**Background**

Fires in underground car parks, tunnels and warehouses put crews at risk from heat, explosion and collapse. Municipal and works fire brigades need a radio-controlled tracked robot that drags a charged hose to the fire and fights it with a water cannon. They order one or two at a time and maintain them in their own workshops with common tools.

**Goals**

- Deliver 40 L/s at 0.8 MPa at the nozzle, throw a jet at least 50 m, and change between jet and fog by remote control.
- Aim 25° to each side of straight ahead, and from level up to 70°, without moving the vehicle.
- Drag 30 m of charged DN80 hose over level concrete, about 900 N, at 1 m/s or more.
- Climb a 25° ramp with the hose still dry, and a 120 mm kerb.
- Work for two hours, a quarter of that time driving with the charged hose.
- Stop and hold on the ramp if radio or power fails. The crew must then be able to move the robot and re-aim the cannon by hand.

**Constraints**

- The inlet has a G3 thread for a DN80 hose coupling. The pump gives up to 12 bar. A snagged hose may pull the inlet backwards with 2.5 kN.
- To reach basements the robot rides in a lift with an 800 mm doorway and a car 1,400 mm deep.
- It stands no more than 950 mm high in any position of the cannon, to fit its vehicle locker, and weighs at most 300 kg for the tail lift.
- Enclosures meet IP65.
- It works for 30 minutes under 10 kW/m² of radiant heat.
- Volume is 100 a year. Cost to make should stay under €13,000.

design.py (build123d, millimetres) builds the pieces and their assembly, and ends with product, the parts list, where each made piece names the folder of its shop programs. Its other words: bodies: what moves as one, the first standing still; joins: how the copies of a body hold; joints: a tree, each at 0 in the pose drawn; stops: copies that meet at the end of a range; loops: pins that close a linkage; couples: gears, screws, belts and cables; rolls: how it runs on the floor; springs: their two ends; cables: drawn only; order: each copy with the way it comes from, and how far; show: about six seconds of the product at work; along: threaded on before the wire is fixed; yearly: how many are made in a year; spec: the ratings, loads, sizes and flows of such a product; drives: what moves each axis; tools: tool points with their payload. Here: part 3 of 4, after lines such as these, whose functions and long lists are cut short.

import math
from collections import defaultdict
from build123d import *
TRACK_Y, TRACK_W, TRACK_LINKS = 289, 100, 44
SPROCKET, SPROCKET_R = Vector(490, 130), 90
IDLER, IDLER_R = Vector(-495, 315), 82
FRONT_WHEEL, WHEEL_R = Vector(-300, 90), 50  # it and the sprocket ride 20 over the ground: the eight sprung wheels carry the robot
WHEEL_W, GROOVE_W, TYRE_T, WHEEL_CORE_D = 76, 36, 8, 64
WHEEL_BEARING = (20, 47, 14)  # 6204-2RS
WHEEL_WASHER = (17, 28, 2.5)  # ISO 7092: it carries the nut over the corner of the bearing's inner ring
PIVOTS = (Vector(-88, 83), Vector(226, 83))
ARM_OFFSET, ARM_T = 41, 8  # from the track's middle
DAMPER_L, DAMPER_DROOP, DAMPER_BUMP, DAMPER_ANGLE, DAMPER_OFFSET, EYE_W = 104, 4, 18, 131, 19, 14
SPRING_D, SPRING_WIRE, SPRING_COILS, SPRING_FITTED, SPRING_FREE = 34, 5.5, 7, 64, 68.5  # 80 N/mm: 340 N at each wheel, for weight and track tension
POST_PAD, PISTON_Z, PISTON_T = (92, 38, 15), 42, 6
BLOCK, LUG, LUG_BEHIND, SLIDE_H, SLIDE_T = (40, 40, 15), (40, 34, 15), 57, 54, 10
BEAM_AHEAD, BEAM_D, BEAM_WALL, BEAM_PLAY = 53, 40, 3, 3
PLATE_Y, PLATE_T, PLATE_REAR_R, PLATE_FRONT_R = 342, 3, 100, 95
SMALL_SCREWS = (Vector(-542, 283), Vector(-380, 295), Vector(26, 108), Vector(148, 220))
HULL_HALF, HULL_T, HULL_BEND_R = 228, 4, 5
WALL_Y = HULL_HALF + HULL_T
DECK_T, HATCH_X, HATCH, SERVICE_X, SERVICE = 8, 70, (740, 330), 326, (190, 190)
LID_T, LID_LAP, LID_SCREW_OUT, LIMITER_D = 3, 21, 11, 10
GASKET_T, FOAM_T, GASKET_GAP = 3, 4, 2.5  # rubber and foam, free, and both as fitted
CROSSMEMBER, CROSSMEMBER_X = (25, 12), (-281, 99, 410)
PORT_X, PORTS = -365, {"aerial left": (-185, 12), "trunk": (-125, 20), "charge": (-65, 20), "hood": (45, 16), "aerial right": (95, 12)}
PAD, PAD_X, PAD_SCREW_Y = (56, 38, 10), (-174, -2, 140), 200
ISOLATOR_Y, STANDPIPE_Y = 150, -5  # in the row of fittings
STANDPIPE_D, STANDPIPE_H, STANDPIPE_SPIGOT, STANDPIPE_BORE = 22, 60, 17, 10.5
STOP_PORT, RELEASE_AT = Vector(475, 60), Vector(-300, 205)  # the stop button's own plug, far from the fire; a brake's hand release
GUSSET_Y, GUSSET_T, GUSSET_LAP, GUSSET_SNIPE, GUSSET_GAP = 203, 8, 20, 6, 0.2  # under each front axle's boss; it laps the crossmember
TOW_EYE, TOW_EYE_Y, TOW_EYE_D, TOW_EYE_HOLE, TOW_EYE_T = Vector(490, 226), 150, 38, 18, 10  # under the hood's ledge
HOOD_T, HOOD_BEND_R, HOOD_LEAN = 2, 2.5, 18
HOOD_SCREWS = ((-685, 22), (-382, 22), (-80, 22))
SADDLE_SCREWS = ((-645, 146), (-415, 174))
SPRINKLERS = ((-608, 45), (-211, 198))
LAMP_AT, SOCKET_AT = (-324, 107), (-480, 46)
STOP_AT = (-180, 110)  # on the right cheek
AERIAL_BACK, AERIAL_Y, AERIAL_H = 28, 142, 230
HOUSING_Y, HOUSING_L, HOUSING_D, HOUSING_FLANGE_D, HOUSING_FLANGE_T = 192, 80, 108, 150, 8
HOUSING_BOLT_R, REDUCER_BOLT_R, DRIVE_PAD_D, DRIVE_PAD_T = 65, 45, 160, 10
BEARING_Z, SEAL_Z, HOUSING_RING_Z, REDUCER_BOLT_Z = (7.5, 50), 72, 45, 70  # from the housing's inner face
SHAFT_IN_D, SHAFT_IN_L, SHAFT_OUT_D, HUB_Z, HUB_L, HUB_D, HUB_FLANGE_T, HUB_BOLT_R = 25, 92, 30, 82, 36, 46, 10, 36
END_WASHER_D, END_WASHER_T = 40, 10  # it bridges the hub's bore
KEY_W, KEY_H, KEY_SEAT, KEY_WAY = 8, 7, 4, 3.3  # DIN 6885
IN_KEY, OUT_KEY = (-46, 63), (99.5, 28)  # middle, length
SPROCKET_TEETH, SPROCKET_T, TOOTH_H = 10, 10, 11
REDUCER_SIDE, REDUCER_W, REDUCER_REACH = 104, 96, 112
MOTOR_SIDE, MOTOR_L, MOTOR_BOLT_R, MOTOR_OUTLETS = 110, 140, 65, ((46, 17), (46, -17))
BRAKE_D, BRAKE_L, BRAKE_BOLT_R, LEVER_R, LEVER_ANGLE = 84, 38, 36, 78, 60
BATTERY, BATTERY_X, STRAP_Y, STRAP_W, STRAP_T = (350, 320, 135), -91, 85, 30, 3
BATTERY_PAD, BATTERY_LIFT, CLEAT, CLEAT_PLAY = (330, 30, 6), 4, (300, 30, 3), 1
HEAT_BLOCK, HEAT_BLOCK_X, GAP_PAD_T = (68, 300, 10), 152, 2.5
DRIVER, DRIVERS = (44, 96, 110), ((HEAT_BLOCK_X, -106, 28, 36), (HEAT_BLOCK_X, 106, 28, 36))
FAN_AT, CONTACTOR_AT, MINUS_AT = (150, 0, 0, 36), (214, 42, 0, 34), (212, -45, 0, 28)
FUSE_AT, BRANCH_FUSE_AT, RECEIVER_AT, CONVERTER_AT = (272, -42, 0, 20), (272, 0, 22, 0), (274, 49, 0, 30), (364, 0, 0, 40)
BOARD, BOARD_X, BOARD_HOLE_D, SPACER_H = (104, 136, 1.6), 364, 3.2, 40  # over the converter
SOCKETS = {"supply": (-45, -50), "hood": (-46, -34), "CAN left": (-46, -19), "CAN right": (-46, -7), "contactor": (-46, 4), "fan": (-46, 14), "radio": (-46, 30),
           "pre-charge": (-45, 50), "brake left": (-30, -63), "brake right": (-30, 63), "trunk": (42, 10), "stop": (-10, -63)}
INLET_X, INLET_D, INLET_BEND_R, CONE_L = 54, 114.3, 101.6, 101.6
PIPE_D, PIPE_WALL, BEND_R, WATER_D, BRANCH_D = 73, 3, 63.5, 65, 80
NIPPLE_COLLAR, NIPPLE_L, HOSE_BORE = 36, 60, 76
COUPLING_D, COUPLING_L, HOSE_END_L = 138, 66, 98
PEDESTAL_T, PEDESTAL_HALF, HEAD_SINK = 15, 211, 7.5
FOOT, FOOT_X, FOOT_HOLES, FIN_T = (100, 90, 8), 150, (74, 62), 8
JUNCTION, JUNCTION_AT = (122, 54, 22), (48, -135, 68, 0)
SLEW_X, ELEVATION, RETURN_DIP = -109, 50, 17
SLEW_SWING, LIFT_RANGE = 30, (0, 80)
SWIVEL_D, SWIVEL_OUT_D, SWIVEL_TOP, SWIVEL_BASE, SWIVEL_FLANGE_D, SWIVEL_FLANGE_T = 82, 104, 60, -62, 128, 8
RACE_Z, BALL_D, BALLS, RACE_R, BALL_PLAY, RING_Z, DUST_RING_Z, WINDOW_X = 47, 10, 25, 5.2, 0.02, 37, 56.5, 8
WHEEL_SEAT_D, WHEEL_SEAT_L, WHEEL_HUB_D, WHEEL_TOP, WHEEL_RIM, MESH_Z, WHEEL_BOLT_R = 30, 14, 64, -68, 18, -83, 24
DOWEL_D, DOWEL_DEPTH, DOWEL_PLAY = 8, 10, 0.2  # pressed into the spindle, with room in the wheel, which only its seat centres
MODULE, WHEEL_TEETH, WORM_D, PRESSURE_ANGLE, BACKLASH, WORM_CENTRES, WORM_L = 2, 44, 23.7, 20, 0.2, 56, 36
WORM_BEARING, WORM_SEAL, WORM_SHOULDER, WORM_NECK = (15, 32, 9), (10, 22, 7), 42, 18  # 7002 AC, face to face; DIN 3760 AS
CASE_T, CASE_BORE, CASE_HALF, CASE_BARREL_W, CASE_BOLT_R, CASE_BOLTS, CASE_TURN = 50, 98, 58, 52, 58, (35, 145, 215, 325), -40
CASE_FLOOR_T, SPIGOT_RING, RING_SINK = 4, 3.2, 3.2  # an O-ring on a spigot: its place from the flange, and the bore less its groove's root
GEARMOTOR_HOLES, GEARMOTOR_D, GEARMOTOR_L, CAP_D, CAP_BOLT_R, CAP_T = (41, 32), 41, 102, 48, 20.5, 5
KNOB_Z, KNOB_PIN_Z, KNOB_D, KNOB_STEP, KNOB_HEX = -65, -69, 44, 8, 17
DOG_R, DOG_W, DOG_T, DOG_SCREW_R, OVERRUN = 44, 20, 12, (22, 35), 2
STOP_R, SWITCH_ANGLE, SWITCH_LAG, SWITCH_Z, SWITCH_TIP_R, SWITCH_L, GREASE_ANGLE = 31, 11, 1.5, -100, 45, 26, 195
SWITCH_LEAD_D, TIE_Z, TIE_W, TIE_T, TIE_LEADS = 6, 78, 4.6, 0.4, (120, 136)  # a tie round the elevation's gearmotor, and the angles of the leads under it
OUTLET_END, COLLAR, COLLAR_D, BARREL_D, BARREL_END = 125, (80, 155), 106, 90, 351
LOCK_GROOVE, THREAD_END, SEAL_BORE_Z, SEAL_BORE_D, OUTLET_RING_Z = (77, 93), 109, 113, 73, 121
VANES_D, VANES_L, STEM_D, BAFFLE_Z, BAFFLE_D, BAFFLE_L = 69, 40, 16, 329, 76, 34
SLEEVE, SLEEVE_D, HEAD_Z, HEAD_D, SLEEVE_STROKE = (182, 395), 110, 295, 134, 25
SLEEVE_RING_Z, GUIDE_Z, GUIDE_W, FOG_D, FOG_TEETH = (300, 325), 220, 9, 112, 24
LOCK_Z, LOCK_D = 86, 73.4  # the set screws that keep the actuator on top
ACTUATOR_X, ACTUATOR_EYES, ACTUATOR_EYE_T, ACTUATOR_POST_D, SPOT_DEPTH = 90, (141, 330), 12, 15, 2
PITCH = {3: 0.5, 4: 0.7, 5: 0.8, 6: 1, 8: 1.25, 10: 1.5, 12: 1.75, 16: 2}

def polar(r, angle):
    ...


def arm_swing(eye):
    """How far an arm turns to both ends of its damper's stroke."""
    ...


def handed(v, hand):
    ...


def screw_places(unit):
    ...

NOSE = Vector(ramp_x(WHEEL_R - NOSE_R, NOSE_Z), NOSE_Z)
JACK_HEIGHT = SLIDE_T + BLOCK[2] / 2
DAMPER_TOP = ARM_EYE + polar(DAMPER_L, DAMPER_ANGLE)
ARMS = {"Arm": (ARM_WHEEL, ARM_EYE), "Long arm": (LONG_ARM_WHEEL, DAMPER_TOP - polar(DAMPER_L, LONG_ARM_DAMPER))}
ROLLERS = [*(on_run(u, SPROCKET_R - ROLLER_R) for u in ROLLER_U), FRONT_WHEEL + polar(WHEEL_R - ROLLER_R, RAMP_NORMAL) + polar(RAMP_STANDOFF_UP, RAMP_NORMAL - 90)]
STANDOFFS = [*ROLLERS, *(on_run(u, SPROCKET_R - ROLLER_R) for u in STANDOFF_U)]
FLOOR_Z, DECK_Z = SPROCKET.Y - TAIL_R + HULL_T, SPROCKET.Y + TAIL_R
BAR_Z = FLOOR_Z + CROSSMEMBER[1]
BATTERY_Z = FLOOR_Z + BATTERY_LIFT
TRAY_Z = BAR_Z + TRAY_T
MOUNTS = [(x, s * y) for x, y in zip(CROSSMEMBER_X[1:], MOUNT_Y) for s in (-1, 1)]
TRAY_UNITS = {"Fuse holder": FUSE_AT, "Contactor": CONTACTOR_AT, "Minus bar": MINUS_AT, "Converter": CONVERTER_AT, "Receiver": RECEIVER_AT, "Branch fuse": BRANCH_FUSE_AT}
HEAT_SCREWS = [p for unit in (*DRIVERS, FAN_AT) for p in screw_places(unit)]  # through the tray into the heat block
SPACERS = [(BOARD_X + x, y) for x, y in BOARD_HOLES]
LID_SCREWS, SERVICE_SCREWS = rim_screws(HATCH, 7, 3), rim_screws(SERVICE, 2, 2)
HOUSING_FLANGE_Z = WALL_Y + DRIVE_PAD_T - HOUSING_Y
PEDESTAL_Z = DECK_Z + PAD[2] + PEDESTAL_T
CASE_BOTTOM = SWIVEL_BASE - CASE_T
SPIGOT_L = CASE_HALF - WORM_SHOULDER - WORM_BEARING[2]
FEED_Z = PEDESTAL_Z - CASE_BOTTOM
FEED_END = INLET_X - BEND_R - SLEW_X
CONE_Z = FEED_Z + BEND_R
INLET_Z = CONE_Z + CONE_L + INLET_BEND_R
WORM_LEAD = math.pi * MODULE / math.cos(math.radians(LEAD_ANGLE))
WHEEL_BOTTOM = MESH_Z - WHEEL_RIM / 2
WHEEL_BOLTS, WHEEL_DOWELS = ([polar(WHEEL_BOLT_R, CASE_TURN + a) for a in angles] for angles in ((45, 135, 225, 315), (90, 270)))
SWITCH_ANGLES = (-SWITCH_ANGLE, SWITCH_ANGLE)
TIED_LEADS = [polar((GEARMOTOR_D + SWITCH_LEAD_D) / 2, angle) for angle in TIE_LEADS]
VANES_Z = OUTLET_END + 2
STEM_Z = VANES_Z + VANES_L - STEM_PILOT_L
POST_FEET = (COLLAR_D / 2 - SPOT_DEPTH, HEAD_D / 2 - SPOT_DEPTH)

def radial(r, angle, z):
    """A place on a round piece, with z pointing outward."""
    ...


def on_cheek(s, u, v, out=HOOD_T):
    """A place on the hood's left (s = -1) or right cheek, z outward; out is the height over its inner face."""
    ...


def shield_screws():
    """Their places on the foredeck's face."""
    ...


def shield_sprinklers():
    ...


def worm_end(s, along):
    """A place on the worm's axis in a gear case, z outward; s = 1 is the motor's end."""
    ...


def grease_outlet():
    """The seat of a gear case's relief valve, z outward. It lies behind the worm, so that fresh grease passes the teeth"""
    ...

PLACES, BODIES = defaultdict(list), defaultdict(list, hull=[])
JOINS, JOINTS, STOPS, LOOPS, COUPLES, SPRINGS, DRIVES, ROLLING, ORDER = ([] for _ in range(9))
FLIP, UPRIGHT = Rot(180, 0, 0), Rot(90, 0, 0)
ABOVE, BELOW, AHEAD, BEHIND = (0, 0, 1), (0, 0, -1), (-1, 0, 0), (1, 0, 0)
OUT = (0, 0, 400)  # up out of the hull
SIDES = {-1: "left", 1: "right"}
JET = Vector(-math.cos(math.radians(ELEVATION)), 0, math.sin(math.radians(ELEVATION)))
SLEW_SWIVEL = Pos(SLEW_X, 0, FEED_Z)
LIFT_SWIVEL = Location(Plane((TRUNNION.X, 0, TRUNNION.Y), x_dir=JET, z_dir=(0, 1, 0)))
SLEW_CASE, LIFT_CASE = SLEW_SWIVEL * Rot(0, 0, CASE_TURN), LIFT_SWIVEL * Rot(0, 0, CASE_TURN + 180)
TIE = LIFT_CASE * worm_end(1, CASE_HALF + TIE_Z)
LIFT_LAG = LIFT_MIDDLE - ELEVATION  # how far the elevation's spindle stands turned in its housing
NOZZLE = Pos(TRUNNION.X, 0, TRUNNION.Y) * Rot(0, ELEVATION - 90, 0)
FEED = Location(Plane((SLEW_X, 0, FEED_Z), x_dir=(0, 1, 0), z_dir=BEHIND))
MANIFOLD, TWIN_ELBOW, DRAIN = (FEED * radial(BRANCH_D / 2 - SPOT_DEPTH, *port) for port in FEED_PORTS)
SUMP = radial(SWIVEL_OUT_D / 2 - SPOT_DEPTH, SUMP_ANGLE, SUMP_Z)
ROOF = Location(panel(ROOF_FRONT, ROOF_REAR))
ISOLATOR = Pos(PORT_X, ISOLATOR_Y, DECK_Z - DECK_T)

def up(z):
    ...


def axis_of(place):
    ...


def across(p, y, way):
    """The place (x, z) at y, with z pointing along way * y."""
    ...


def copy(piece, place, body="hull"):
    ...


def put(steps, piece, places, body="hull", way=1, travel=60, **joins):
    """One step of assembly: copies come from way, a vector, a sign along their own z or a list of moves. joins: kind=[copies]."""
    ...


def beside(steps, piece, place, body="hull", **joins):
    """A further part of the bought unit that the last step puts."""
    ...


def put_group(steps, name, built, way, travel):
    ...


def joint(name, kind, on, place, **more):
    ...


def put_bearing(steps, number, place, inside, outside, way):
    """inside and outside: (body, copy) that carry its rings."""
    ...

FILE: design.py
def weld_wall(s, belly, crossmember):
    built = []
    wall = put(built, f"Hull wall {SIDES[s]}", Pos(0, s * HULL_HALF, 0), weld=[belly])
    bosses = []
    for piece, places in (("Axle boss", (FRONT_WHEEL, *PIVOTS)), ("Standoff boss", ROLLERS[-1:])):
        bosses += put(built, piece, [across(p, s * WALL_Y, s) for p in places], way=-1, weld=[wall])
    put_group(ORDER, f"{SIDES[s]} wall", built, (0, s, 0), 100)
    put(ORDER, "Axle gusset", Pos(0, s * GUSSET_Y, 0) * UPRIGHT, way=[(0, -s * 30, 0), OUT], weld=[bosses[0], belly, crossmember])
    return wall


def weld_hull():
    belly = put(ORDER, "Belly", Pos())
    for s in SIDES:
        put(ORDER, "Battery cleat", Pos(BATTERY_X, s * (BATTERY[1] / 2 + CLEAT_PLAY), FLOOR_Z) * Rot(0, 0, 90 - 90 * s), travel=200, weld=[belly])
    bars = put(ORDER, "Crossmember", [Pos(x, 0, BAR_Z) for x in CROSSMEMBER_X], travel=200, weld=[belly])
    walls = [weld_wall(s, belly, bars[0]) for s in SIDES]
    for s, wall in zip(SIDES, walls):
        put(ORDER, "Drive pad", across(SPROCKET, s * WALL_Y, s), weld=[wall])
    tail = put(ORDER, "Tail", Pos(SPROCKET.X, 0, SPROCKET.Y), way=BEHIND, travel=110, weld=[belly, *walls])
    deck = put(ORDER, "Deck", Pos(HATCH_X, 0, DECK_Z), way=[(0, 0, 10), (1100, 0, 0)], weld=[belly, tail, *walls])
    put(ORDER, "Standpipe", Pos(PORT_X, STANDPIPE_Y, DECK_Z), weld=[deck])
    put(ORDER, "Tow eye", [Pos(SPROCKET.X, s * TOW_EYE_Y, SPROCKET.Y) * UPRIGHT for s in SIDES], way=ABOVE, weld=[deck, tail])
    for s, wall in zip(SIDES, walls):
        put(ORDER, "Pedestal pad", [Pos(x, s * (HULL_HALF - PAD[1] / 2), DECK_Z) * Rot(0, 0, 90 - 90 * s) for x in PAD_X], way=[(0, -s * 60, 5), OUT], weld=[deck, wall])
        put(ORDER, "Post pad", [Pos(p.X, s * (HULL_HALF - POST_PAD[2] / 2), DECK_Z) * UPRIGHT for p in PIVOTS], way=[(0, -s * 60, 5), OUT], weld=[deck, wall])
    put(ORDER, "Nose", Pos(NOSE.X, 0, NOSE.Y), way=AHEAD, travel=260, weld=[belly, *walls])
    yoke = []
    beam = put(yoke, "Idler beam", across(IDLER - Vector(BEAM_AHEAD, 0), BEAM_PLAY - HULL_HALF, 1))
    slides = [put(yoke, "Slide plate", across(IDLER, s * HULL_HALF, -s), way=-1, weld=[beam, wall]) for s, wall in zip(SIDES, walls)]
    put_group(ORDER, "idler beam", yoke, ABOVE, 150)
    for s, wall, slide in zip(SIDES, walls, slides):
        put(ORDER, "Tension lug", jack_place(s), way=(0, -s, 0), weld=[wall, slide])


def jack_place(s):
    return Location(Plane((IDLER.X + LUG_BEHIND, s * (HULL_HALF - JACK_HEIGHT), IDLER.Y), x_dir=(0, 0, s), z_dir=BEHIND))


def motor_place(s):
    return Location(Plane((SPROCKET.X - REDUCER_REACH, s * (HOUSING_Y - REDUCER_W / 2), SPROCKET.Y), x_dir=ABOVE, z_dir=BEHIND))


def brake_place(s):
    """Turned so that its lever points up and toward the wall."""
    return motor_place(s) * up(-MOTOR_L) * FLIP * Rot(0, 0, (s - 1) * LEVER_ANGLE)


def key_place(d, middle):
    return radial(d / 2 - KEY_SEAT, 0, middle)


def fit_drive(s):
    axle, rotor_body, at, motor = f"{SIDES[s]} sprocket", f"{SIDES[s]} rotor", across(SPROCKET, s * HOUSING_Y, s), motor_place(s)
    cartridge, spindle, wheel, braked = [], [], [], []
    housing = put(cartridge, "Drive housing", at)
    shaft = put(spindle, "Drive shaft", at, axle)
    for z, way in zip(BEARING_Z, (-1, 1)):
        put_bearing(spindle, 6207, at * up(z), (axle, shaft), ("hull", housing), way)
    put_group(cartridge, f"{SIDES[s]} shaft", spindle, (0, -s, 0), 130)
    put(cartridge, "Circlip 72", at * up(BEARING_Z[0] - 2.55), way=-1, travel=110, snap=[housing])
    put(cartridge, "Shaft seal", at * up(SEAL_Z), press=[housing])
    put(cartridge, "O-ring 103x3", at * up(HOUSING_RING_Z), way=-1, travel=150)
    put(cartridge, "Key 8x7x63", at * key_place(SHAFT_IN_D, IN_KEY[0]), axle)
    put(cartridge, "Key 8x7x28", at * key_place(SHAFT_OUT_D, OUT_KEY[0]), axle)
    put_group(ORDER, f"{SIDES[s]} bearing housing", cartridge, (0, s, 0), 160)
    put(ORDER, "Cap screw M8x16", [at * up(HOUSING_FLANGE_Z + HOUSING_FLANGE_T) * p for p in PolarLocations(HOUSING_BOLT_R, 6)])
    reducer = [copy("Reducer case", at), copy("Reducer output", at, axle), copy("Reducer input", motor, rotor_body)]
    braked.append({"put": reducer})
    stator = put(braked, "Motor stator", motor, way=-1)
    rotor = beside(braked, "Motor rotor", motor, rotor_body)
    put(braked, "Cap screw M8x25", [motor * up(-12) * FLIP * p for p in PolarLocations(MOTOR_BOLT_R, 4, 45)], travel=170)
    brake = brake_place(s)
    put(braked, "Brake body", brake)
    beside(braked, "Brake disc", brake, rotor_body)
    put(braked, "Cap screw M5x45", [brake * up(BRAKE_L) * p for p in PolarLocations(BRAKE_BOLT_R, 3)])
    ORDER.extend([{"group": f"{SIDES[s]} motor", "steps": braked}, {"put": [f"@{SIDES[s]} motor"], "path": [(0, -s * 100, 0), (-130, 0, 0), OUT]}])
    heads = [at * up(REDUCER_BOLT_Z) * p for p in PolarLocations(REDUCER_BOLT_R, 4, 45)]
    put(ORDER, "Bonded seal", heads)
    put(ORDER, "Cap screw M8x90", [p * up(1) for p in heads], travel=110)
    put(wheel, "Sprocket hub", at * up(HUB_Z), axle)
    sprocket = put(wheel, "Sprocket", at * up(HUB_Z + HUB_FLANGE_T), axle)
    put(wheel, "Cap screw M8x20", [at * up(HUB_Z + HUB_FLANGE_T + SPROCKET_T) * p for p in PolarLocations(HUB_BOLT_R, 5)], axle)
    put_group(ORDER, axle, wheel, (0, s, 0), 60)
    put(ORDER, "End washer", at * up(HUB_Z + HUB_L), axle)
    put(ORDER, "Hex bolt M10x25", at * up(HUB_Z + HUB_L + END_WASHER_T), axle)
    joint(axle, "hinge", "hull", across(SPROCKET, s * TRACK_Y, -1))
    joint(rotor_body, "hinge", "hull", motor)
    COUPLES.append({"follows": rotor_body, "drive": axle, "ratio": 25 * s, "between": [reducer[2], reducer[1]], "unit": True})
    # 3.2 N m at 3000 rpm x 25 x 0.9; twice that for a minute
    DRIVES.append({"joint": axle, "by": [stator, rotor], "rated": 70, "peak": 140, "speed": 720, "brake": True})
    return axle, sprocket


def put_wheel(steps, name, piece, at, carrier, axle):
    """A wheel on two bearings; at has its z toward the axle's root."""
    built, width = [], WHEEL_BEARING[2]
    wheel = rim = put(built, piece, at, name)
    if piece == "Road wheel":
        for way in (-1, 1):
            rim = put(built, "Tyre", at * up(way * (WHEEL_W + GROOVE_W) / 4), name, way, glue=[wheel])
    for z in (0, -width):
        put_bearing(built, 6204, at * up(z), (carrier, axle), (name, wheel), -1)
    put(built, "Circlip 47", at * up(-width - 1.8), name, -1, snap=[wheel])
    put_group(steps, name, built, -axis_of(at), 90)
    put(steps, "Wheel washer", at * up(-width) * FLIP, carrier)
    put(steps, "Lock nut M16", at * up(-width - WHEEL_WASHER[2]) * FLIP, carrier)
    joint(name, "hinge", carrier, Pos(at.position) * UPRIGHT)
    return name, rim

def fit_arm(s, number, piece, pivot, hand, post):
    """A road wheel on its sprung arm. Two arms share a pin: the trailing one (hand = 1) inboard, the leading one outboard.
    The bushes are packed with grease, which O-rings at their ends keep in."""
    arm, damper, rod = (f"{SIDES[s]} {what} {number}" for what in ("arm", "damper", "damper rod"))
    y, way = s * TRACK_Y, -s * hand
    centre, eye, top = (pivot + handed(v, hand) for v in (*ARMS[piece], DAMPER_TOP))
    built, swing = [], arm_swing(ARMS[piece][1])
    plate = put(built, piece, Pos(pivot.X, y + way * (ARM_OFFSET + ARM_T / 2), pivot.Y) * Rot(0, 0, 90 - 90 * hand) * UPRIGHT, arm)
    hub = put(built, "Arm hub", across(pivot, y, way), arm, -1, weld=[plate])
    axle = put(built, "Arm axle", across(centre, y, way), arm, -1, weld=[plate])
    pin = put(built, "Arm pin", across(eye, y + way * ARM_OFFSET, -way), arm, weld=[plate])
    put(built, "Arm bush", across(pivot, y, way), arm, press=[hub])
    put(built, "O-ring 31x4.5", across(pivot, y, way) * up((ARM_OFFSET + ARM_T + PLATE_Y - TRACK_Y) / 2), arm)
    if hand > 0:
        put(built, "O-ring 24x4.5", across(pivot, y, way), arm, -1)
    wheel = put_wheel(built, f"{SIDES[s]} wheel {number}", "Road wheel", across(centre, y, way), arm, axle)
    y += way * DAMPER_OFFSET
    strut = Location(Plane((top.X, y, top.Y), x_dir=((eye - top).Y, 0, -(eye - top).X), z_dir=((eye - top).X, 0, (eye - top).Y)))
    tube = put(built, "Damper body", strut, damper, (0, -way, 0))
    piston = beside(built, "Damper rod", strut, rod)
    seats = [strut * up((DAMPER_L + k * SPRING_FITTED) / 2) for k in (-1, 1)]
    SPRINGS.append({"copy": beside(built, "Spring", seats[0], damper), "from": [damper, seats[0].position], "to": [rod, seats[1].position]})
    clip = up(EYE_W / 2 + 0.15)
    put(built, "E-clip", across(eye, y, -way) * clip * Rot(0, 0, 90 - 90 * hand), arm, (-hand, 0, 0), 14, snap=[pin])
    put_group(ORDER, arm, built, (0, s, 0), 130)
    put(ORDER, "E-clip", across(top, y, s) * clip * Rot(0, 0, 90 - 90 * hand), way=(-hand, 0, 0), travel=14, snap=[post])
    joint(arm, "hinge", "hull", across(pivot, y, -hand), range=swing)
    joint(damper, "hinge", "hull", across(top, y, 1))
    joint(rod, "slide", damper, strut)
    LOOPS.append({"between": [rod, arm], "at": (eye.X, y, eye.Y), "axis": (0, 1, 0)})
    STOPS.extend({"joint": arm, "at": end, "between": [piston, tube]} for end in swing)
    return wheel


def fit_running_gear(s, drive, sprocket):
    posts = {(k, hand): put(ORDER, f"Damper post {length}", across(pivot + handed(DAMPER_TOP, hand), s * WALL_Y, s))
             for k, pivot in enumerate(PIVOTS) for hand, length in ((1, "short"), (-1, "long"))}
    put(ORDER, "Pivot pin", [across(p, s * WALL_Y, s) for p in PIVOTS])
    put(ORDER, "Standoff", [across(p, s * WALL_Y, s) for p in STANDOFFS])
    put(ORDER, "Lock nut M10", [across(p, s * HULL_HALF, -s) for p in STANDOFFS if p.Y > DECK_Z], way=[(0, -s * 100, 0), OUT])
    axle = put(ORDER, "Front axle", across(FRONT_WHEEL, s * TRACK_Y, -s), way=-1)
    wheels = [put_wheel(ORDER, f"{SIDES[s]} wheel 1", "Road wheel", across(FRONT_WHEEL, s * TRACK_Y, -s), "hull", axle)]
    wheels += [fit_arm(s, 2 * k + 2 + (hand > 0), "Long arm" if k == (hand > 0) else "Arm", PIVOTS[k], hand, post) for (k, hand), post in posts.items()]
    axle = put(ORDER, "Idler axle", across(IDLER, s * TRACK_Y, -s), way=-1)
    slide = across(IDLER, s * (HULL_HALF - SLIDE_T), -s)
    put(ORDER, "Tension block", slide)
    put(ORDER, "Lock nut M16", slide * up(BLOCK[2]))
    put(ORDER, "Nut M8", jack_place(s) * up(LUG[2]), travel=120)
    put(ORDER, "Hex bolt M8x70", jack_place(s) * up(BLOCK[0] / 2 - LUG_BEHIND + 70), way=[(80, 0, 0), (80, -s * 80, 0), OUT])
    wheels.append(put_wheel(ORDER, f"{SIDES[s]} idler", "Idler", across(IDLER, s * TRACK_Y, -s), "hull", axle))
    for k, p in enumerate(ROLLERS, 1):
        name = f"{SIDES[s]} roller {k}"
        wheels.append((name, put(ORDER, "Upper roller", across(p, s * TRACK_Y, s), name, travel=100)))
        joint(name, "hinge", "hull", across(p, s * TRACK_Y, -1))
    track = copy("Track", Pos(0, s * TRACK_Y, 0) * UPRIGHT)
    ORDER.append({"put": [track], "in_place": "wound"})  # the endless band is worked sideways onto its wheels with the idler drawn back
    ROLLING.append([drive, sprocket])
    COUPLES.extend({"follows": name, "drive": drive, "between": [rim, sprocket], "belt": track} for name, rim in wheels)


def on_tray(unit, z=TRAY_Z):
    return Pos(unit[0], unit[1], z)


def fit_electrics():
    for piece, (y, _) in zip(("Aerial connector", "Gland M20", "Charge connector", "Hood connector", "Aerial connector"), PORTS.values()):
        put(ORDER, piece, Pos(PORT_X, y, DECK_Z), travel=20)
    put(ORDER, "Breather", Pos(PORT_X, STANDPIPE_Y, DECK_Z + STANDPIPE_H), travel=20)
    put(ORDER, "Stop connector", Pos(STOP_PORT) * up(DECK_Z), travel=20)
    put(ORDER, "Brake release", [Pos(RELEASE_AT.X, s * RELEASE_AT.Y, DECK_Z) for s in SIDES], travel=20)
    put(ORDER, "Isolator", ISOLATOR, way=[(0, 0, -46), (130, -40, 0), OUT])
    put(ORDER, "Panel nut M22", ISOLATOR * up(DECK_T))
    put(ORDER, "Battery pad", [Pos(BATTERY_X, s * STRAP_Y, FLOOR_Z) for s in SIDES], travel=400, glue=["Belly-1"])
    put(ORDER, "Battery", Pos(BATTERY_X, 0, BATTERY_Z), travel=400)
    put(ORDER, "Battery strap", [Pos(BATTERY_X, s * STRAP_Y, BAR_Z) for s in SIDES], travel=400)
    put(ORDER, "Button screw M6x12", [Pos(x, s * STRAP_Y, BAR_Z + STRAP_T) for x in CROSSMEMBER_X[:2] for s in SIDES])
    tray = []
    put(tray, "Tray", up(TRAY_Z))
    block = put(tray, "Heat block", Pos(HEAT_BLOCK_X, 0, BAR_Z), way=-1)
    put(tray, "Motor driver", [on_tray(unit) for unit in DRIVERS], travel=110)
    put(tray, "Fan", on_tray(FAN_AT), travel=110)
    put(tray, "Cap screw M4x16", [on_tray(p, TRAY_Z + 4) for p in HEAT_SCREWS], travel=110)
    put(tray, "Gap pad", Pos(HEAT_BLOCK_X, 0, BAR_Z - HEAT_BLOCK[2]), way=-1, glue=[block])
    for piece, unit in TRAY_UNITS.items():
        put(tray, piece, on_tray(unit), travel=110)
        put(tray, "Cap screw M4x10", [on_tray(p, TRAY_Z + 4) for p in screw_places(unit)], travel=110)
    put(tray, "Board spacer", [on_tray(p) for p in SPACERS])
    put(tray, "Control board", on_tray((BOARD_X, 0), TRAY_Z + SPACER_H))
    put(tray, "Cap screw M3x6", [on_tray(p, TRAY_Z + SPACER_H + BOARD[2]) for p in SPACERS])
    put_group(ORDER, "electrics", tray, ABOVE, 400)
    put(ORDER, "Button screw M6x16", [on_tray(p) for p in MOUNTS])
    close_hatch("Lid", "Lid gasket", Pos(HATCH_X, 0, DECK_Z), LID_SCREWS, [Pos(SERVICE_X + x, y, DECK_Z + GASKET_GAP) * FLIP for x, y in SERVICE_SCREWS])
    close_hatch("Service cover", "Service gasket", Pos(SERVICE_X, 0, DECK_Z + GASKET_GAP + LID_T), SERVICE_SCREWS)


def close_hatch(cover, gasket, at, screws, nuts=()):
    """The screws clamp on limiters, which sit in the gasket's holes and set its squeeze."""
    seal, built = [], []
    put(seal, gasket, at * up((GASKET_GAP - FOAM_T) / 2))
    put(seal, "Limiter", [at * Pos(*p) for p in screws])
    put_group(ORDER, gasket.lower(), seal, ABOVE, 250)
    plate = put(built if nuts else ORDER, cover, at * up(GASKET_GAP), travel=250)
    if nuts:
        put(built, "Clinch nut M6", nuts, press=[plate])
        put_group(ORDER, cover.lower(), built, ABOVE, 250)
    put(ORDER, "Sealing screw", [at * Pos(*p, GASKET_GAP + LID_T) for p in screws])


def put_swivel_seals(steps, at, body):
    for size, z in (("78x2", DUST_RING_Z), ("77x3", RING_Z), ("77x3", -RING_Z), ("78x2", -DUST_RING_Z)):
        put(steps, f"O-ring {size}", at * up(z), body, -1, 160)


def with_spigot_ring(piece, place, body):
    built = []
    name = put(built, piece, place, body)
    put(built, "O-ring 28.5x2", place * up(-SPIGOT_RING), body, -1)
    return name, built


def fit_swivel(steps, name, housing, spindle, at, case, outer, inner, dog_piece, lag=0):
    """Balls, worm gear, motor and switches of a swivel whose housing is on the body outer and whose spindle, turned by lag, is on inner."""
    axis, hub, phase = {"at": at.position, "axis": axis_of(at)}, at * Rot(0, 0, lag), Rot(0, 0, lag * WHEEL_TEETH)
    for z in (-RACE_Z, RACE_Z):
        port = at * radial(SWIVEL_D / 2, 180, z)
        for k in sorted(range(-(BALLS // 2), BALLS // 2 + 1), key=abs, reverse=True):
            put(steps, "Ball", at * radial(SWIVEL_D / 2, 180 + 360 * k / BALLS, z), outer, axis_of(port), 20)
            steps[-1].update({"turn": {**axis, "angle": -360 * k / BALLS}} if k else {})
        put(steps, "Ball plug", port * up(RACE_R + 10), outer, travel=12, glue=[housing])
    put(steps, "O-ring 94x2", at * up(SWIVEL_BASE - SPIGOT_RING), outer, -1)
    put(steps, "Dowel 8x20", [hub * Pos(p) * up(WHEEL_TOP - DOWEL_DEPTH) for p in WHEEL_DOWELS], inner, -1, press=[spindle])
    wheel = put(steps, "Worm wheel", hub, inner, -1)
    put(steps, "Cap screw M8x30", [hub * Pos(p) * up(MESH_Z) * FLIP for p in WHEEL_BOLTS], inner)
    dog = case * Rot(0, 0, lag) * up(WHEEL_BOTTOM)
    put(steps, dog_piece, dog, inner, -1)
    put(steps, "Button screw M6x25", [dog * Pos(r, 0, -DOG_T) * FLIP for r in DOG_SCREW_R], inner)
    box = put(steps, "Gear case", case, outer, -1)
    shaft, body = case * worm_end(1, 0) * phase, f"{name} worm"
    worm = put(steps, "Worm", shaft, body, travel=150)
    steps[-1].update({"lead": WORM_LEAD, "at": shaft.position})
    for s in SIDES:
        put_bearing(steps, 7002, case * worm_end(s, WORM_SHOULDER), (body, worm), (outer, box), 1)
    motor, cap = (case * worm_end(s, CASE_HALF) for s in (1, -1))
    gearmotor, built = with_spigot_ring(f"{name.capitalize()} gearmotor", motor, outer)
    by = [gearmotor, beside(built[:1], f"{name.capitalize()} gearmotor shaft", motor * phase, body)]
    steps += [{"group": f"{name} motor", "steps": built}, {"put": [f"@{name} motor"], "path": [axis_of(motor) * 16, axis_of(at) * -80]}]
    for s in SIDES:
        put(steps, "Cap screw M4x14", [motor * Pos(s * GEARMOTOR_HOLES[0] / 2, k * GEARMOTOR_HOLES[1] / 2, 8) for k in SIDES], outer,
            [axis_of(motor) * 20, motor.x_axis.direction * 6 * s, axis_of(at) * -120])
    put(steps, "Worm shim", cap * up(-SPIGOT_L), outer)
    lid, built = with_spigot_ring("Worm cap", cap, outer)
    put(built, "Worm seal", cap * up(1 - SPIGOT_L), outer, -1, press=[lid])
    put_group(steps, f"{name} worm cap", built, axis_of(cap), 60)
    put(steps, "Cap screw M3x12", [cap * up(CAP_T) * p for p in PolarLocations(CAP_BOLT_R, 4, 45)], outer)
    knob = put(steps, "Hand knob", shaft * up(KNOB_Z) * FLIP, body)
    put(steps, "Spring pin", shaft * radial(-10, 180, KNOB_PIN_Z), body, travel=25, press=[worm, knob])
    for angle in SWITCH_ANGLES:
        put(steps, "Limit switch", case * radial(SWITCH_TIP_R, angle, SWITCH_Z), outer, travel=30)
    put(steps, "Grease nipple", case * radial(SWIVEL_FLANGE_D / 2, GREASE_ANGLE, SWITCH_Z), outer, travel=20)
    put(steps, "Grease relief valve", case * grease_outlet(), outer, travel=20)
    joint(body, "hinge", outer, shaft)
    COUPLES.append({"follows": body, "drive": name, "ratio": WHEEL_TEETH * (1 if outer == "hull" else -1), "between": [worm, wheel]})
    return by


def screw_gear_case(steps, length, under, case, body):
    put(steps, f"Cap screw M6x{length}", [case * Pos(polar(CASE_BOLT_R, a)) * up(CASE_BOTTOM - under) * FLIP for a in CASE_BOLTS], body, travel=80)


def fit_nozzle(steps):
    built = []
    body = put(built, "Nozzle body", NOZZLE, "elevation")
    put(built, "Vanes", NOZZLE * up(VANES_Z), "elevation", -1, press=[body])
    put(built, "Stem", NOZZLE * up(STEM_Z), "elevation", travel=230)
    put(built, "Cap screw M8x45", NOZZLE * up(VANES_Z) * FLIP, "elevation")
    put(built, "Baffle", NOZZLE * up(BAFFLE_Z), "elevation")
    put(built, "Cap screw M8x30", NOZZLE * up(BAFFLE_Z + BAFFLE_L - 10), "elevation")
    for z in SLEEVE_RING_Z:
        put(built, "O-ring 84.5x3", NOZZLE * up(z), "elevation")
    put(built, "Sleeve", NOZZLE, "sleeve", travel=180)
    for angle in (-90, 90):
        guide = put(built, "Cap screw M5x6", NOZZLE * radial(BARREL_D / 2 - 1, angle, GUIDE_Z), "elevation")
    put(steps, "O-ring 69x2", NOZZLE * up(OUTLET_RING_Z), "elevation")
    put_group(steps, "nozzle", built, JET, 60)
    for angle in (-90, 90):
        put(steps, "Set screw M6x16", NOZZLE * radial(LOCK_D / 2 + 16, angle, LOCK_Z), "elevation", travel=17)
    for end, on, foot, z in zip(("rear", "front"), ("elevation", "sleeve"), POST_FEET, ACTUATOR_EYES):
        put(steps, f"Actuator post {end}", NOZZLE * radial(foot, 0, z), on)
    by = [put(steps, "Actuator case", NOZZLE * Pos(ACTUATOR_X, 0, ACTUATOR_EYES[0]), "elevation", NOZZLE.x_axis.direction),
          beside(steps, "Actuator rod", NOZZLE * Pos(ACTUATOR_X, 0, ACTUATOR_EYES[1]), "sleeve")]
    for length, on, z in zip((55, 40), ("elevation", "sleeve"), ACTUATOR_EYES):
        put(steps, f"Cap screw M6x{length}", NOZZLE * radial(ACTUATOR_X + ACTUATOR_EYE_T / 2, 0, z), on, travel=70)
    joint("sleeve", "slide", "elevation", NOZZLE * up(GUIDE_Z), range=[-SLEEVE_STROKE, 0])
    STOPS.extend({"joint": "sleeve", "at": end, "between": ["Sleeve-1", guide]} for end in (-SLEEVE_STROKE, 0))
    DRIVES.append({"joint": "sleeve", "by": by, "rated": 400, "peak": 500, "speed": 6})


def fit_cannon():
    turret, loop, barrel, riser, cannon = [], [], [], [], []
    spindle = put(turret, "Swivel spindle", SLEW_SWIVEL, "slew")
    elbow = put(turret, "Elbow DN65", SLEW_SWIVEL * up(BEND_R) * Rot(0, 0, 90), "slew", weld=[spindle])
    toward = polar(1, 180 + RETURN_DIP)
    bend = put(loop, "Return bend DN65", Location(Plane((SLEW_X, BEND_R, FEED_Z + 2 * BEND_R), x_dir=(toward.X, 0, toward.Y), z_dir=(0, 1, 0))), "slew", weld=[elbow])
    trunnion = put(loop, "Swivel spindle", LIFT_SWIVEL * Rot(0, 0, LIFT_LAG), "slew", -1, weld=[bend])
    put_group(turret, "return loop", loop, (0, 1, 0), 60)  # the one seam that is welded after the races are ground lies far from both
    head = put(barrel, "Swivel housing", LIFT_SWIVEL, "elevation")
    put(barrel, "Outlet branch", NOZZLE, "elevation", weld=[head])
    put(barrel, "Drain valve", LIFT_SWIVEL * SUMP, "elevation")  # the return bend dips to this swivel
    housing = put(riser, "Swivel housing", SLEW_SWIVEL)
    branch = put(riser, "Feed branch", FEED, weld=[housing])
    elbow = put(riser, "Elbow DN65", FEED * up(FEED_END) * Rot(0, 0, 90), weld=[branch])
    cone = put(riser, "Riser cone", Pos(INLET_X, 0, CONE_Z), weld=[elbow])
    inlet = put(riser, "Inlet elbow", Pos(INLET_X, 0, CONE_Z + CONE_L), weld=[cone])
    put(riser, "Inlet nipple", INLET, weld=[inlet])
    fin = put(riser, "Riser fin", Pos(INLET_X, 0, CONE_Z) * UPRIGHT, way=BEHIND, weld=[elbow, cone])
    put(riser, "Riser foot", Pos(FOOT_X, 0, PEDESTAL_Z), way=BELOW, weld=[fin])
    put(riser, "Manifold", MANIFOLD)
    put(riser, "Twin elbow", TWIN_ELBOW)
    put(riser, "Drain valve", DRAIN)
    put(riser, "Port plug", SLEW_SWIVEL * SUMP)
    cannon += turret
    for at in (LIFT_SWIVEL, SLEW_SWIVEL):
        put_swivel_seals(cannon, at, "slew")
    put_group(cannon, "riser", riser, BELOW, 170)
    # 3.4 N m at 180 rpm and 4.5 N m at 75 rpm, x 44 x 0.42 in the worm gear; the peaks are what the bridges' current limits give
    by = fit_swivel(cannon, "slew", housing, spindle, SLEW_SWIVEL, SLEW_CASE, "hull", "slew", "Slew dog")
    DRIVES.append({"joint": "slew", "by": by, "rated": 60, "peak": 65, "speed": 24})
    put_group(cannon, "barrel", barrel, (0, -1, 0), 170)
    by = fit_swivel(cannon, "elevation", head, trunnion, LIFT_SWIVEL, LIFT_CASE, "elevation", "slew", "Limit dog", LIFT_LAG)
    DRIVES.append({"joint": "elevation", "by": by, "rated": 80, "peak": 90, "speed": 10})
    screw_gear_case(cannon, 60, 0, LIFT_CASE, "elevation")
    cannon.append({"put": [put([], "Cable tie", TIE, "elevation", tie=by[:1])], "in_place": "tied"})
    put(cannon, "Pedestal", up(PEDESTAL_Z), way=BELOW)
    screw_gear_case(cannon, 65, PEDESTAL_T - HEAD_SINK, SLEW_CASE, "hull")
    put(cannon, "Cap screw M8x20", [Pos(FOOT_X, 0, PEDESTAL_Z + FOOT[2]) * p for p in GridLocations(*FOOT_HOLES, 2, 2)], travel=30)
    put(cannon, "Junction box", on_tray(JUNCTION_AT, PEDESTAL_Z))
    put(cannon, "Cap screw M4x10", [on_tray(p, PEDESTAL_Z + 4) for p in screw_places(JUNCTION_AT)])
    fit_nozzle(cannon)
    put_group(ORDER, "cannon", cannon, ABOVE, 250)
    seats = [Pos(x, s * PAD_SCREW_Y, PEDESTAL_Z) for x in PAD_X for s in SIDES]
    put(ORDER, "Washer M8", seats)
    put(ORDER, "Cap screw M8x25", [p * up(1.6) for p in seats])


def put_fitting(steps, piece, places, panel_nut):
    put(steps, piece, places)
    put(steps, panel_nut, [p * up(-HOOD_T) * FLIP for p in places])


def fit_shield():
    built = []
    put(built, "Heat shield", Pos())
    put_fitting(built, "Sprinkler", shield_sprinklers(), "Thin nut M12")
    ORDER.extend([{"group": "shield", "steps": built}, {"put": ["@shield"], "path": [(0, 0, 85), (-300, 0, 0)]}])
    put(ORDER, "Button screw M6x12", [p * up(HOOD_T) for p in shield_screws()], way=[(6, 0, 35), (0, 0, 120)])


def fit_covers():
    hood = []
    top = put(hood, "Hood top", Pos())
    for s, at in zip(SIDES, (on_cheek(-1, 0, 0, 0), on_cheek(1, 0, 0) * FLIP)):
        rear = put(hood, f"Hood cheek {SIDES[s]}", at, way=-s, weld=[top])
        put(hood, f"Front cheek {SIDES[s]}", at, way=-s, weld=[top, rear])
    put_fitting(hood, "Aerial", [ROOF * Pos(AERIAL_BACK, s * AERIAL_Y) for s in SIDES], "Thin nut M12")
    put_fitting(hood, "Charging socket", [on_cheek(-1, *SOCKET_AT)], "Thin nut M20")
    put_fitting(hood, "Stop button", [on_cheek(1, *STOP_AT)], "Panel nut M22")
    for s in SIDES:
        put_fitting(hood, "Lamp", [on_cheek(s, *LAMP_AT)], "Thin nut M20")
        put_fitting(hood, "Sprinkler", [on_cheek(s, *p) for p in SPRINKLERS], "Thin nut M12")
        put_fitting(hood, "Button screw M5x10", [on_cheek(s, *p) for p in SADDLE_SCREWS], "Cable saddle")
    ORDER.extend([{"group": "hood", "steps": hood}, {"put": ["@hood"], "path": [(0, 0, 35), (160, 0, 0), OUT]}])
    for s in SIDES:
        put(ORDER, "Button screw M6x12", [on_cheek(s, *p) for p in HOOD_SCREWS])
    put(ORDER, "Coupling gasket", INLET * up(NIPPLE_L))
    put(ORDER, "Coupling", INLET * up(NIPPLE_COLLAR))
    beside(ORDER, "Hose end", INLET * up(NIPPLE_COLLAR + COUPLING_L))
    for s in SIDES:
        built = []
        put(built, "Side plate", Pos(0, s * (PLATE_Y + PLATE_T / 2), 0) * UPRIGHT)
        put(built, "Button screw M5x6", [across(p, s * (PLATE_Y + PLATE_T), s) for p in SMALL_SCREWS])
        put_group(ORDER, f"{SIDES[s]} side plate", built, (0, s, 0), 40)
        put(ORDER, "Button screw M8x16", [across(p, s * (PLATE_Y + PLATE_T), s) for p in (*STANDOFFS, *PIVOTS)])


INLET = Pos(INLET_X + INLET_BEND_R, 0, INLET_Z) * Rot(0, 90, 0)
weld_hull()
put(ORDER, "Clinch nut M6", [p * up(-HULL_T) * FLIP for p in shield_screws()], way=[(-3, 0, -17), (50, 0, 0), OUT], press=["Nose-1"])
for side in SIDES:
    put(ORDER, "Clinch nut M6", [on_cheek(side, *p, -HULL_T) * FLIP for p in HOOD_SCREWS], press=[f"Hull wall {SIDES[side]}-1"])
    fit_running_gear(side, *fit_drive(side))
fit_electrics()
joint("slew", "hinge", "hull", SLEW_SWIVEL, range=[-SLEW_SWING, SLEW_SWING])  # under 12 degrees of elevation the controller holds it to 15 each way, between the tracks
joint("elevation", "hinge", "slew", LIFT_SWIVEL, range=[end - ELEVATION for end in LIFT_RANGE])  # on a taut hose the controller holds it at 30 degrees or more
fit_cannon()
fit_shield()
fit_covers()


# ---------------------------------------------------------------- cables
# Rails: 48 V from the battery, 100 A: fuse, isolator, contactor, the two drivers (25 A rated, 50 A peak each), and back by the minus bar.
#   24 V, 10 A from the converter, which is fed behind the isolator through a 10 A fuse; 5 V, 0.5 A and 3.3 V, 0.2 A are made on the control board.
# Pre-charge: from the 10 A fuse by a relay and 47 ohm on the board to the drivers, 1.1 A. The contactor closes when they report 90% of the battery's voltage;
#   if they report it with both open, the contactor has welded and the board won't start.
# Track motors: their driver, by a three-phase cable and a Hall cable. Drivers: the board's CAN sockets. Brakes: the board's brake output, 1.5 A.
# Slew and elevation motors: two 20 milliohm bridges on the board, held to 3.5 and 2.3 A by their shunts. Sleeve: a 1 A bridge. All by the trunk cable and the junction box.
# Four limit switches and the two gearmotors' encoders, which count from them: the board's inputs, by the trunk cable. Lamps: its lamp output, by the hood's connector.
# Receiver and fan: their sockets. Tilt sensor: on the board. Sensors, lamps and fan each have a self-resetting fuse, so that a short there stops nothing else.
# Stop button: two channels, with a fuse, socket, cable and connector of their own. One contact breaks the plus of one 16 A relay, the other the minus of a second, and a short
#   between them trips the fuse. The relays, in series, feed contactor, pre-charge, brakes and bridges. The board reads both channels and won't start if they differ.
# Over the deck all leads run in fire sleeve (silicone on glass braid, 260 C), and the water tubes are PTFE under stainless braid.
# The hood comes free at four plugs on the foredeck, the stop's plug under its ledge, and the sprinklers' coupler under the roof's slot.
CABLES = []
SHEATHS = {"sleeved": "black silicone rubber", "braided": "stainless steel"}


def lead(place, body="hull"):
    """A cable's point at a place, along its z."""
    return [body, place.position, axis_of(place)]


def point(x, y, z, way, body="hull"):
    return [body, Vector(x, y, z), Vector(way).normalized()]


def reverse(points):
    return [[body, at, -way] for body, at, way in points[::-1]]


def cable(d, sheath, *through):
    """The last point is given like the first, looking out of its terminal."""
    CABLES.append({"d": d, "finish": SHEATHS.get(sheath, f"{sheath} rubber"), "through": [*through[:-1], *reverse(through[-1:])]})


def socket(name, dy=0):
    return point(BOARD_X + SOCKETS[name][0], SOCKETS[name][1] + dy, TRAY_Z + SPACER_H + BOARD[2], ABOVE)


def plug(column, row):
    return point(JUNCTION_AT[0] + 28 * (column - 1.5), JUNCTION_AT[1] + 13 * row, PEDESTAL_Z + 36, ABOVE)


def terminal(unit, dx, dy, z, way=ABOVE):
    return point(unit[0] + dx, unit[1] + dy, TRAY_Z + z, way)


def along_wall(y, z):
    """Forward, beside the battery."""
    return [point(40, y, z, AHEAD), point(-270, y, z, AHEAD)]


def under_deck(port):
    return point(PORT_X, PORTS[port][0], DECK_Z - 14, BELOW)


def on_deck(port):
    return point(PORT_X, PORTS[port][0], DECK_Z + 28, ABOVE)


def behind_cheek(s, place, depth):
    return lead(on_cheek(s, *place) * up(-depth) * FLIP)


def lay_power():
    rear, pole_z = BATTERY_X + BATTERY[0] / 2 + 8, BATTERY_Z + 112
    poles = [lead(ISOLATOR * Pos(0, y, -46) * FLIP) for y in (14, -14)]
    live, switched = (terminal(CONTACTOR_AT, dx, 0, 54) for dx in (-13, 13))
    fused = terminal(BRANCH_FUSE_AT, 10, 0, 30)
    cable(8, "red", point(rear, 0, pole_z, BEHIND), point(200, -14, 160, (1, -0.4, -0.3)), terminal(FUSE_AT, -20, 0, 28))
    cable(8, "red", terminal(FUSE_AT, 20, 0, 28), point(235, 0, 192, (-1, 0.6, 0.1)), point(160, 60, 195, (-0.7, 1, 0)), point(118, 130, 193, (-0.7, 1, -0.1)),
          *along_wall(200, 150), point(-335, 176, 124, (-1, -0.4, 0)), poles[0])
    cable(8, "red", live, point(150, 42, 184, (-1, 0.3, 0.3)), point(108, 124, 186, (-0.3, 1, -0.1)), *along_wall(181, 160), point(-335, 150, 124, (-1, -0.5, 0)), poles[1])
    cable(8, "black", point(rear, -35, pole_z, BEHIND), point(150, -35, pole_z, BEHIND), terminal(MINUS_AT, -11, 12, 26))
    cable(3, "red", live, point(230, 14, 142, (1, -0.5, 0)), terminal(BRANCH_FUSE_AT, -10, 0, 30))
    cable(3, "red", fused, point(303, 4, 104, (0.5, 0, -1)), terminal(CONVERTER_AT, -30, 8, 16, AHEAD))
    cable(3, "black", terminal(MINUS_AT, 11, -12, 26), point(270, -64, 108, BEHIND), point(309, -30, 102, (0, 1, -0.2)), terminal(CONVERTER_AT, -30, -6, 16, AHEAD))
    cable(5, "red", terminal(CONVERTER_AT, -8, -34, 14, (0, -1, 0)), point(352, -77, 114, ABOVE), point(335, -60, 150, (-1, 0.7, 0)), socket("supply"))
    cable(3, "red", fused, point(300, 30, 140, (0.6, 1, 0.2)), socket("pre-charge", -4))
    cable(3, "red", switched, point(275, 48, 150, BEHIND), socket("pre-charge", 4))
    cable(3, "grey", terminal(CONTACTOR_AT, 26, 0, 40, BEHIND), point(302, 8, 140, (1, -0.3, 0.2)), socket("contactor"))
    for colour, dy in (("red", -1.2), ("black", 1.2)):
        cable(1.6, colour, terminal(FAN_AT, 0, 15 + dy, 64), point(200, 12 + dy, 152, BEHIND), point(298, 14 + dy, 148, BEHIND), socket("fan", dy))
    cable(3, "grey", terminal(RECEIVER_AT, 18, -8, 24), point(305, 35, 132, (1, -0.4, 0)), socket("radio"))
    cable(6, "orange", point(2 * BATTERY_X - rear, -40, BATTERY_Z + 100, AHEAD), under_deck("charge"))
    cable(8, "sleeved", on_deck("charge"), point(-320, -125, 276, (1, -1, 0)), point(-220, -198, 270, BEHIND), point(-60, -198, 270, BEHIND), point(20, -166, 312, (0.6, 0.2, 1)),
          behind_cheek(-1, SOCKET_AT, 24))
    for s, driver in zip(SIDES, DRIVERS):
        motor, face = motor_place(s), DRIVER[0] / 2
        outlets = [lead(motor * Pos(*p, -MOTOR_L - 10) * FLIP) for p in MOTOR_OUTLETS[::s]]
        cable(6, "red", switched, *([point(214, -5, 176, (-0.3, -1, 0))] if s < 0 else []), terminal(driver, face, -s * 36, 86, BEHIND))
        cable(6, "black", terminal(MINUS_AT, s * 11, s * 12, 26), *([point(214, 28, 140, (-0.1, 1, 0))] if s > 0 else []), terminal(driver, face, -s * 30, 68, BEHIND))
        cable(11, "orange", outlets[0], terminal(driver, face, s * 21, 102, BEHIND))
        cable(5, "grey", outlets[1], terminal(driver, face, s * 42, 102, BEHIND))
        cable(4, "violet", terminal(driver, face, -s * 18, 104, BEHIND), point(250, s * 70, 178, (1, -s * 0.4, 0)), socket(f"CAN {SIDES[s]}"))
        cable(4, "grey", point(motor.position.X - MOTOR_L - 26, motor.position.Y - s * BRAKE_D / 2, SPROCKET.Y, (0, -s, 0)), point(245, s * 80, 142, (1, 0, 0.3)),
              point(305, s * 68, 150, BEHIND), socket(f"brake {SIDES[s]}"))


def lay_signals():
    cable(11, "sleeved", socket("trunk"), point(355, -6, 194, (-1, -0.2, 0)), point(200, -45, 200, (-1, -0.4, 0)), point(118, -124, 194, (-0.6, -1, -0.1)), *along_wall(-180, 140),
          *reverse([under_deck("trunk")]), on_deck("trunk"), point(-322, -142, 282, (1, -0.4, 0)), point(-200, -178, 248, BEHIND),
          point(JUNCTION_AT[0] - JUNCTION[0] / 2 - 30, JUNCTION_AT[1] - 16, PEDESTAL_Z + 13, AHEAD))
    for s, dx in zip(SIDES, (-16, -4)):
        port, saddles = f"aerial {SIDES[s]}", [on_cheek(s, *p, -5) * Pos(0, 8 * s) * Rot(0, -90, 0) for p in SADDLE_SCREWS[::-1]]
        cable(3, "black", terminal(RECEIVER_AT, dx, 10, 24), point(220, 50, 202, (-1, 0.3 * s, 0)), point(112, s * 140, 198, (-0.5, s, -0.2)), *along_wall(s * 190, 174),
              *([point(-310, 140, 166, (-0.2, -1, 0))] if s > 0 else []), under_deck(port))
        cable(4, "sleeved", on_deck(port), point(-310, s * 178, 265, (1, 0.2 * s, 0)), point(-200, s * 208, 260, BEHIND), point(120, s * 208, 260, BEHIND),
              point(165, s * 185, 380, (0, -0.2 * s, 1)), *[lead(p * up(z)) for p in saddles for z in (-8, 8)], lead(ROOF * Pos(AERIAL_BACK + 6, s * AERIAL_Y, -11.5) * Rot(0, 90, 0)))
    cable(5, "black", socket("hood"), point(270, -50, 196, (-1, -0.3, 0.1)), point(190, -80, 202, (-1, -0.6, 0)), point(126, -138, 194, (-0.6, -1, -0.1)), *along_wall(-195, 120),
          point(-325, -80, 130, (0, 1, 0.1)), under_deck("hood"))
    loom = point(230, 150, 300, (0.5, -0.5, 1))  # where the hood's lead forks
    cable(7, "sleeved", on_deck("hood"), point(-325, 130, 280, (0.6, 1, 0)), point(-220, 200, 268, BEHIND), point(130, 196, 268, BEHIND), *reverse([loom]))
    cable(6, "sleeved", loom, point(265, 0, 370, (0, -1, 0.1)), behind_cheek(-1, LAMP_AT, 20))
    cable(6, "sleeved", loom, behind_cheek(1, LAMP_AT, 20))
    cable(5, "yellow", socket("stop"), point(390, -50, 150, (1, 0.5, 0)), point(STOP_PORT.X, STOP_PORT.Y, DECK_Z - 14, BELOW))
    cable(5, "sleeved", point(STOP_PORT.X, STOP_PORT.Y, DECK_Z + 28, ABOVE), point(456, 60, 256, (-1, 0, 0.3)), point(365, 85, 315, (-0.4, 0.2, 1)), behind_cheek(1, STOP_AT, 40))
    for s in SIDES:  # the brakes' Bowden cables
        cable(5, "braided", point(RELEASE_AT.X, s * RELEASE_AT.Y, DECK_Z - 14, BELOW), point(-225, s * 216, 122, BEHIND),
              lead(brake_place(s) * Pos(polar(LEVER_R, LEVER_ANGLE)) * up(BRAKE_L + 8)))

def lay_cannon():
    """The cables to the barrel hang in a loop on its left, with slack for both axes."""
    switches = [[case * radial(SWITCH_TIP_R + SWITCH_L, a, SWITCH_Z) for a in SWITCH_ANGLES] for case in (SLEW_CASE, LIFT_CASE)]
    motors = [case * worm_end(1, CASE_HALF) * radial(GEARMOTOR_D / 2, a, GEARMOTOR_L - 14) for case, a in ((SLEW_CASE, -90), (LIFT_CASE, 90))]
    cable(8, "sleeved", plug(2, 1), point(50, -85, 320, (-0.3, 1, 0)), lead(motors[0]))
    cable(6, "sleeved", plug(0, 1), point(-18, -116, 297, (-1, 0.3, 0)), point(-45, -88, 260, (-0.4, 0.8, -0.7)), lead(switches[0][0]))
    cable(6, "sleeved", plug(1, 1), point(14, -106, 295, (-1, 0.7, 0)), point(-18, -76, 258, (-0.6, 0.6, -0.7)), lead(switches[0][1]))
    cable(8, "sleeved", plug(0, -1), point(-28, -160, 425, (-1, -0.1, 0.2)), point(-92, -152, 388, (-0.3, 0.3, -1)), lead(motors[1], "elevation"))
    tied = [[lead(TIE * Pos(p) * up(z) * FLIP, "elevation") for z in (GEARMOTOR_L - TIE_Z, 0)] for p in TIED_LEADS]
    cable(SWITCH_LEAD_D, "sleeved", plug(1, -1), point(70, -138, 380, ABOVE), point(25, -126, 430, AHEAD), *tied[0], point(-130, -110, 376, (0.2, 0, 1), "elevation"),
          lead(switches[1][0], "elevation"))
    cable(SWITCH_LEAD_D, "sleeved", plug(2, -1), point(90, -128, 370, ABOVE), point(40, -116, 420, AHEAD), *tied[1], point(-140, -110, 376, (0, 0.1, 1), "elevation"),
          lead(switches[1][1], "elevation"))
    cable(7, "sleeved", plug(3, 1), point(190, -105, 400, ABOVE), point(50, -90, 474, (-1, 0.1, 0.2)), point(-131, -30, 508, (-1, 0.2, 0), "slew"),
          lead(NOZZLE * Pos(ACTUATOR_X + 4, -14, ACTUATOR_EYES[0] + 16) * FLIP, "elevation"))
    ports = [lead(MANIFOLD * Pos(polar(8, a)) * up(26)) for a in (225, 315, 45, 135)]
    cable(6, "braided", ports[0], behind_cheek(1, SPRINKLERS[0], 20))
    cable(6, "braided", ports[2], point(40, 120, 370, (1, 0.2, 0.3)), point(250, 100, 425, (1, 0, 0.2)), behind_cheek(1, SPRINKLERS[1], 20))
    cable(6, "braided", ports[3], point(40, 110, 350, BEHIND), point(260, 20, 410, (1, -1, 0.3)), behind_cheek(-1, SPRINKLERS[1], 20))
    cable(6, "braided", ports[1], point(40, 110, 330, BEHIND), point(195, 0, 390, (0, -1, 0)), point(20, -165, 382, (-1, -0.1, 0)), behind_cheek(-1, SPRINKLERS[0], 20))
    for s, head in zip(SIDES, shield_sprinklers()):
        cable(6, "braided", lead(TWIN_ELBOW * Pos(5.5 * s, -11, 15) * UPRIGHT), point(-62, 128 - 4 * s, 345, (-0.6, 0.3, -1)), point(-200, 135 - 4 * s, 296, AHEAD),
              *([point(-290, 0, 280, (0, -1, 0))] if s < 0 else []), lead(head * up(-20) * FLIP))


lay_power()
lay_signals()
lay_cannon()


# ---------------------------------------------------------------- list of pieces
RED, PIPE_RED = "#a3271c paint", "#b8372a paint"
ZINC, BRIGHT, ALLOY, BLACK = "zinc steel", "stainless steel", "aluminium", "black plastic"
S235, S355, STAINLESS, AL6061 = "mild steel S235", "structural steel S355", "stainless steel 304", "aluminium 6061-T6"
MADE = [
    (S235, RED, ["Belly", "Nose", "Tail", "Crossmember", "Drive pad", "Tension lug", "Hood top", "Hood cheek left", "Hood cheek right", "Side plate",
                 "Front cheek left", "Front cheek right", "Heat shield", "Standpipe", "Battery cleat"]),
    (S355, RED, ["Hull wall left", "Hull wall right", "Deck", "Pedestal pad", "Post pad", "Slide plate", "Idler beam", "Axle boss", "Axle gusset", "Standoff boss", "Tow eye"]),
    (AL6061, RED, ["Pedestal"]),
    ("aluminium 5052-H32", RED, ["Lid", "Service cover"]),
    (S235, ZINC, ["Battery strap", "End washer"]),
    (S355, ZINC, ["Arm", "Long arm", "Arm hub", "Arm axle", "Arm pin", "Limit dog", "Slew dog", "Tension block"]),
    ("steel C45", ZINC, ["Front axle", "Idler axle", "Pivot pin", "Standoff", "Damper post short", "Damper post long", "Sprocket hub"]),
    ("alloy steel 42CrMo4", "blackened steel", ["Drive shaft"]),
    ("alloy steel 42CrMo4", "nickel", ["Worm"]),
    ("wear steel 450 HB", "black paint", ["Sprocket"]),
    ("phosphor bronze", "bronze", ["Arm bush"]),
    (AL6061, ALLOY, ["Road wheel", "Idler", "Drive housing", "Tray", "Heat block", "Gear case", "Worm cap", "Hand knob"]),
    (AL6061, "grey anodised aluminium", ["Nozzle body", "Vanes", "Baffle", "Sleeve"]),
    (STAINLESS, BRIGHT, ["Swivel housing", "Swivel spindle", "Feed branch", "Outlet branch", "Riser fin", "Riser foot", "Stem",
                         "Actuator post rear", "Actuator post front", "Inlet nipple"]),
    ("acetal (POM)", BLACK, ["Upper roller"]),
    ("rubber CR", "black rubber", ["Tyre"]),
    ("foam", "black rubber", ["Lid gasket", "Service gasket", "Battery pad"]),  # closed-cell EPDM
    ("FR4", "green", ["Control board"]),
]


def thread(d, pitch, start, end, male=True, at=(0, 0)):
    return {"male": male, "d": d, "pitch": pitch, "from": [*at, start], "to": [*at, end]}


def female(d, places, depth):
    return [{"male": False, "d": d, "pitch": PITCH[d], "from": p.position, "to": (p * up(depth)).position} for p in places]


def bought(name, material, finish, grams, threads=(), **more):
    return {"bought": name, "material": material, "finish": finish, "grams": grams, **({"threads": threads} if threads else {}), **more}


DAMPER = (f"coil-over damper {DAMPER_L + DAMPER_DROOP} mm, {DAMPER_DROOP + DAMPER_BUMP} stroke, with cushioned end stops; "
          f"{SPRING_COILS} coils with ground ends, 80 N/mm, {SPRING_FREE} free, {SPRING_FITTED} fitted")
REDUCER = "right-angle planetary gearbox 25:1, 180 N m, bore 25"
MOTOR = "brushless motor 48 V 1000 W 3000 rpm with Hall sensors"
BRAKE = "spring-applied holding brake 24 V 18 W 10 N m with hand release lever"
COUPLING = "DN80 fire hose quick coupling, G3 adapter and hose end"
ACTUATOR = "linear actuator 24 V 15 W 400 N, 25 stroke, IP67, with end switches"
GEARMOTORS = {"Slew": "DC gear motor 24 V 80 W 180 rpm 3.4 N m IP67 with Hall encoder", "Elevation": "DC gear motor 24 V 50 W 75 rpm 4.5 N m IP67 with Hall encoder"}
STANDARD = {"Cap screw": "ISO4762", "Button screw": "ISO7380", "Hex bolt": "ISO4017", "Set screw": "ISO4026",
            "Lock nut": "ISO7040", "Nut": "ISO4032", "Washer": "ISO7089", "Dowel": "ISO2338"}
PIECES = {
    **{name: {"folder": name.lower().replace(" ", "_"), "material": material, "finish": finish} for material, finish, names in MADE for name in names},
    **{name: {"bought": f"{STANDARD[kind]} {size}", "material": STAINLESS, "finish": BRIGHT} for name in PLACES for kind, _, size in [name.rpartition(" ")] if kind in STANDARD},
    **{name: {"bought": "ORING " + name.split()[1], "material": "rubber NBR"} for name in PLACES if name.startswith("O-ring")},
    **{f"Bearing 6204 {which} ring": {"bought": "BEARING 6204"} for which in ("inner", "outer")},
    "Bearing 7002 inner ring": bought("angular contact ball bearing 7002 AC", "steel", "steel", 11),
    "Bearing 7002 outer ring": bought("angular contact ball bearing 7002 AC", "steel", "steel", 20),
    "Bearing 6207 inner ring": bought("ball bearing 6207-2RS", "steel", "steel", 100),
    "Bearing 6207 outer ring": bought("ball bearing 6207-2RS", "steel", "steel", 190),
    "Thin nut M12": {"bought": "ISO4035 M12", "material": STAINLESS, "finish": BRIGHT},
    "Thin nut M20": {"bought": "ISO4035 M20x1.5", "material": STAINLESS, "finish": BRIGHT},
    "Ball plug": {"bought": "ISO4026 M12x10", "material": STAINLESS, "finish": BRIGHT},
    "Clinch nut M6": {"bought": "CLINCH M6", "finish": ZINC},
    "Sealing screw": bought("button head sealing screw M6x14, O-ring under the head", STAINLESS, BRIGHT, 4, [thread(6, 1, 0, -14)]),
    "Limiter": bought("spacer ring 6.4x10x2.5", STAINLESS, BRIGHT, 1),
    "E-clip": {"bought": "DIN6799 8"},
    "Ball": bought("PAI bearing ball 10", "acetal (POM)", "olive plastic", 0.7),
    "Circlip 47": bought("circlip DIN 472 47x1.75", "spring steel", "blackened steel", 7, flexible=True),
    "Circlip 72": bought("circlip DIN 472 72x2.5", "spring steel", "blackened steel", 22, flexible=True),
    **{f"Key 8x7x{length}": bought(f"parallel key DIN 6885 A 8x7x{length}", "steel C45", "steel", round(0.42 * length)) for length in (28, 63)},
    "Panel nut M22": bought("panel nut M22x1.5", "brass", "nickel", 12, [thread(22, 1.5, 0, 6, False)]),
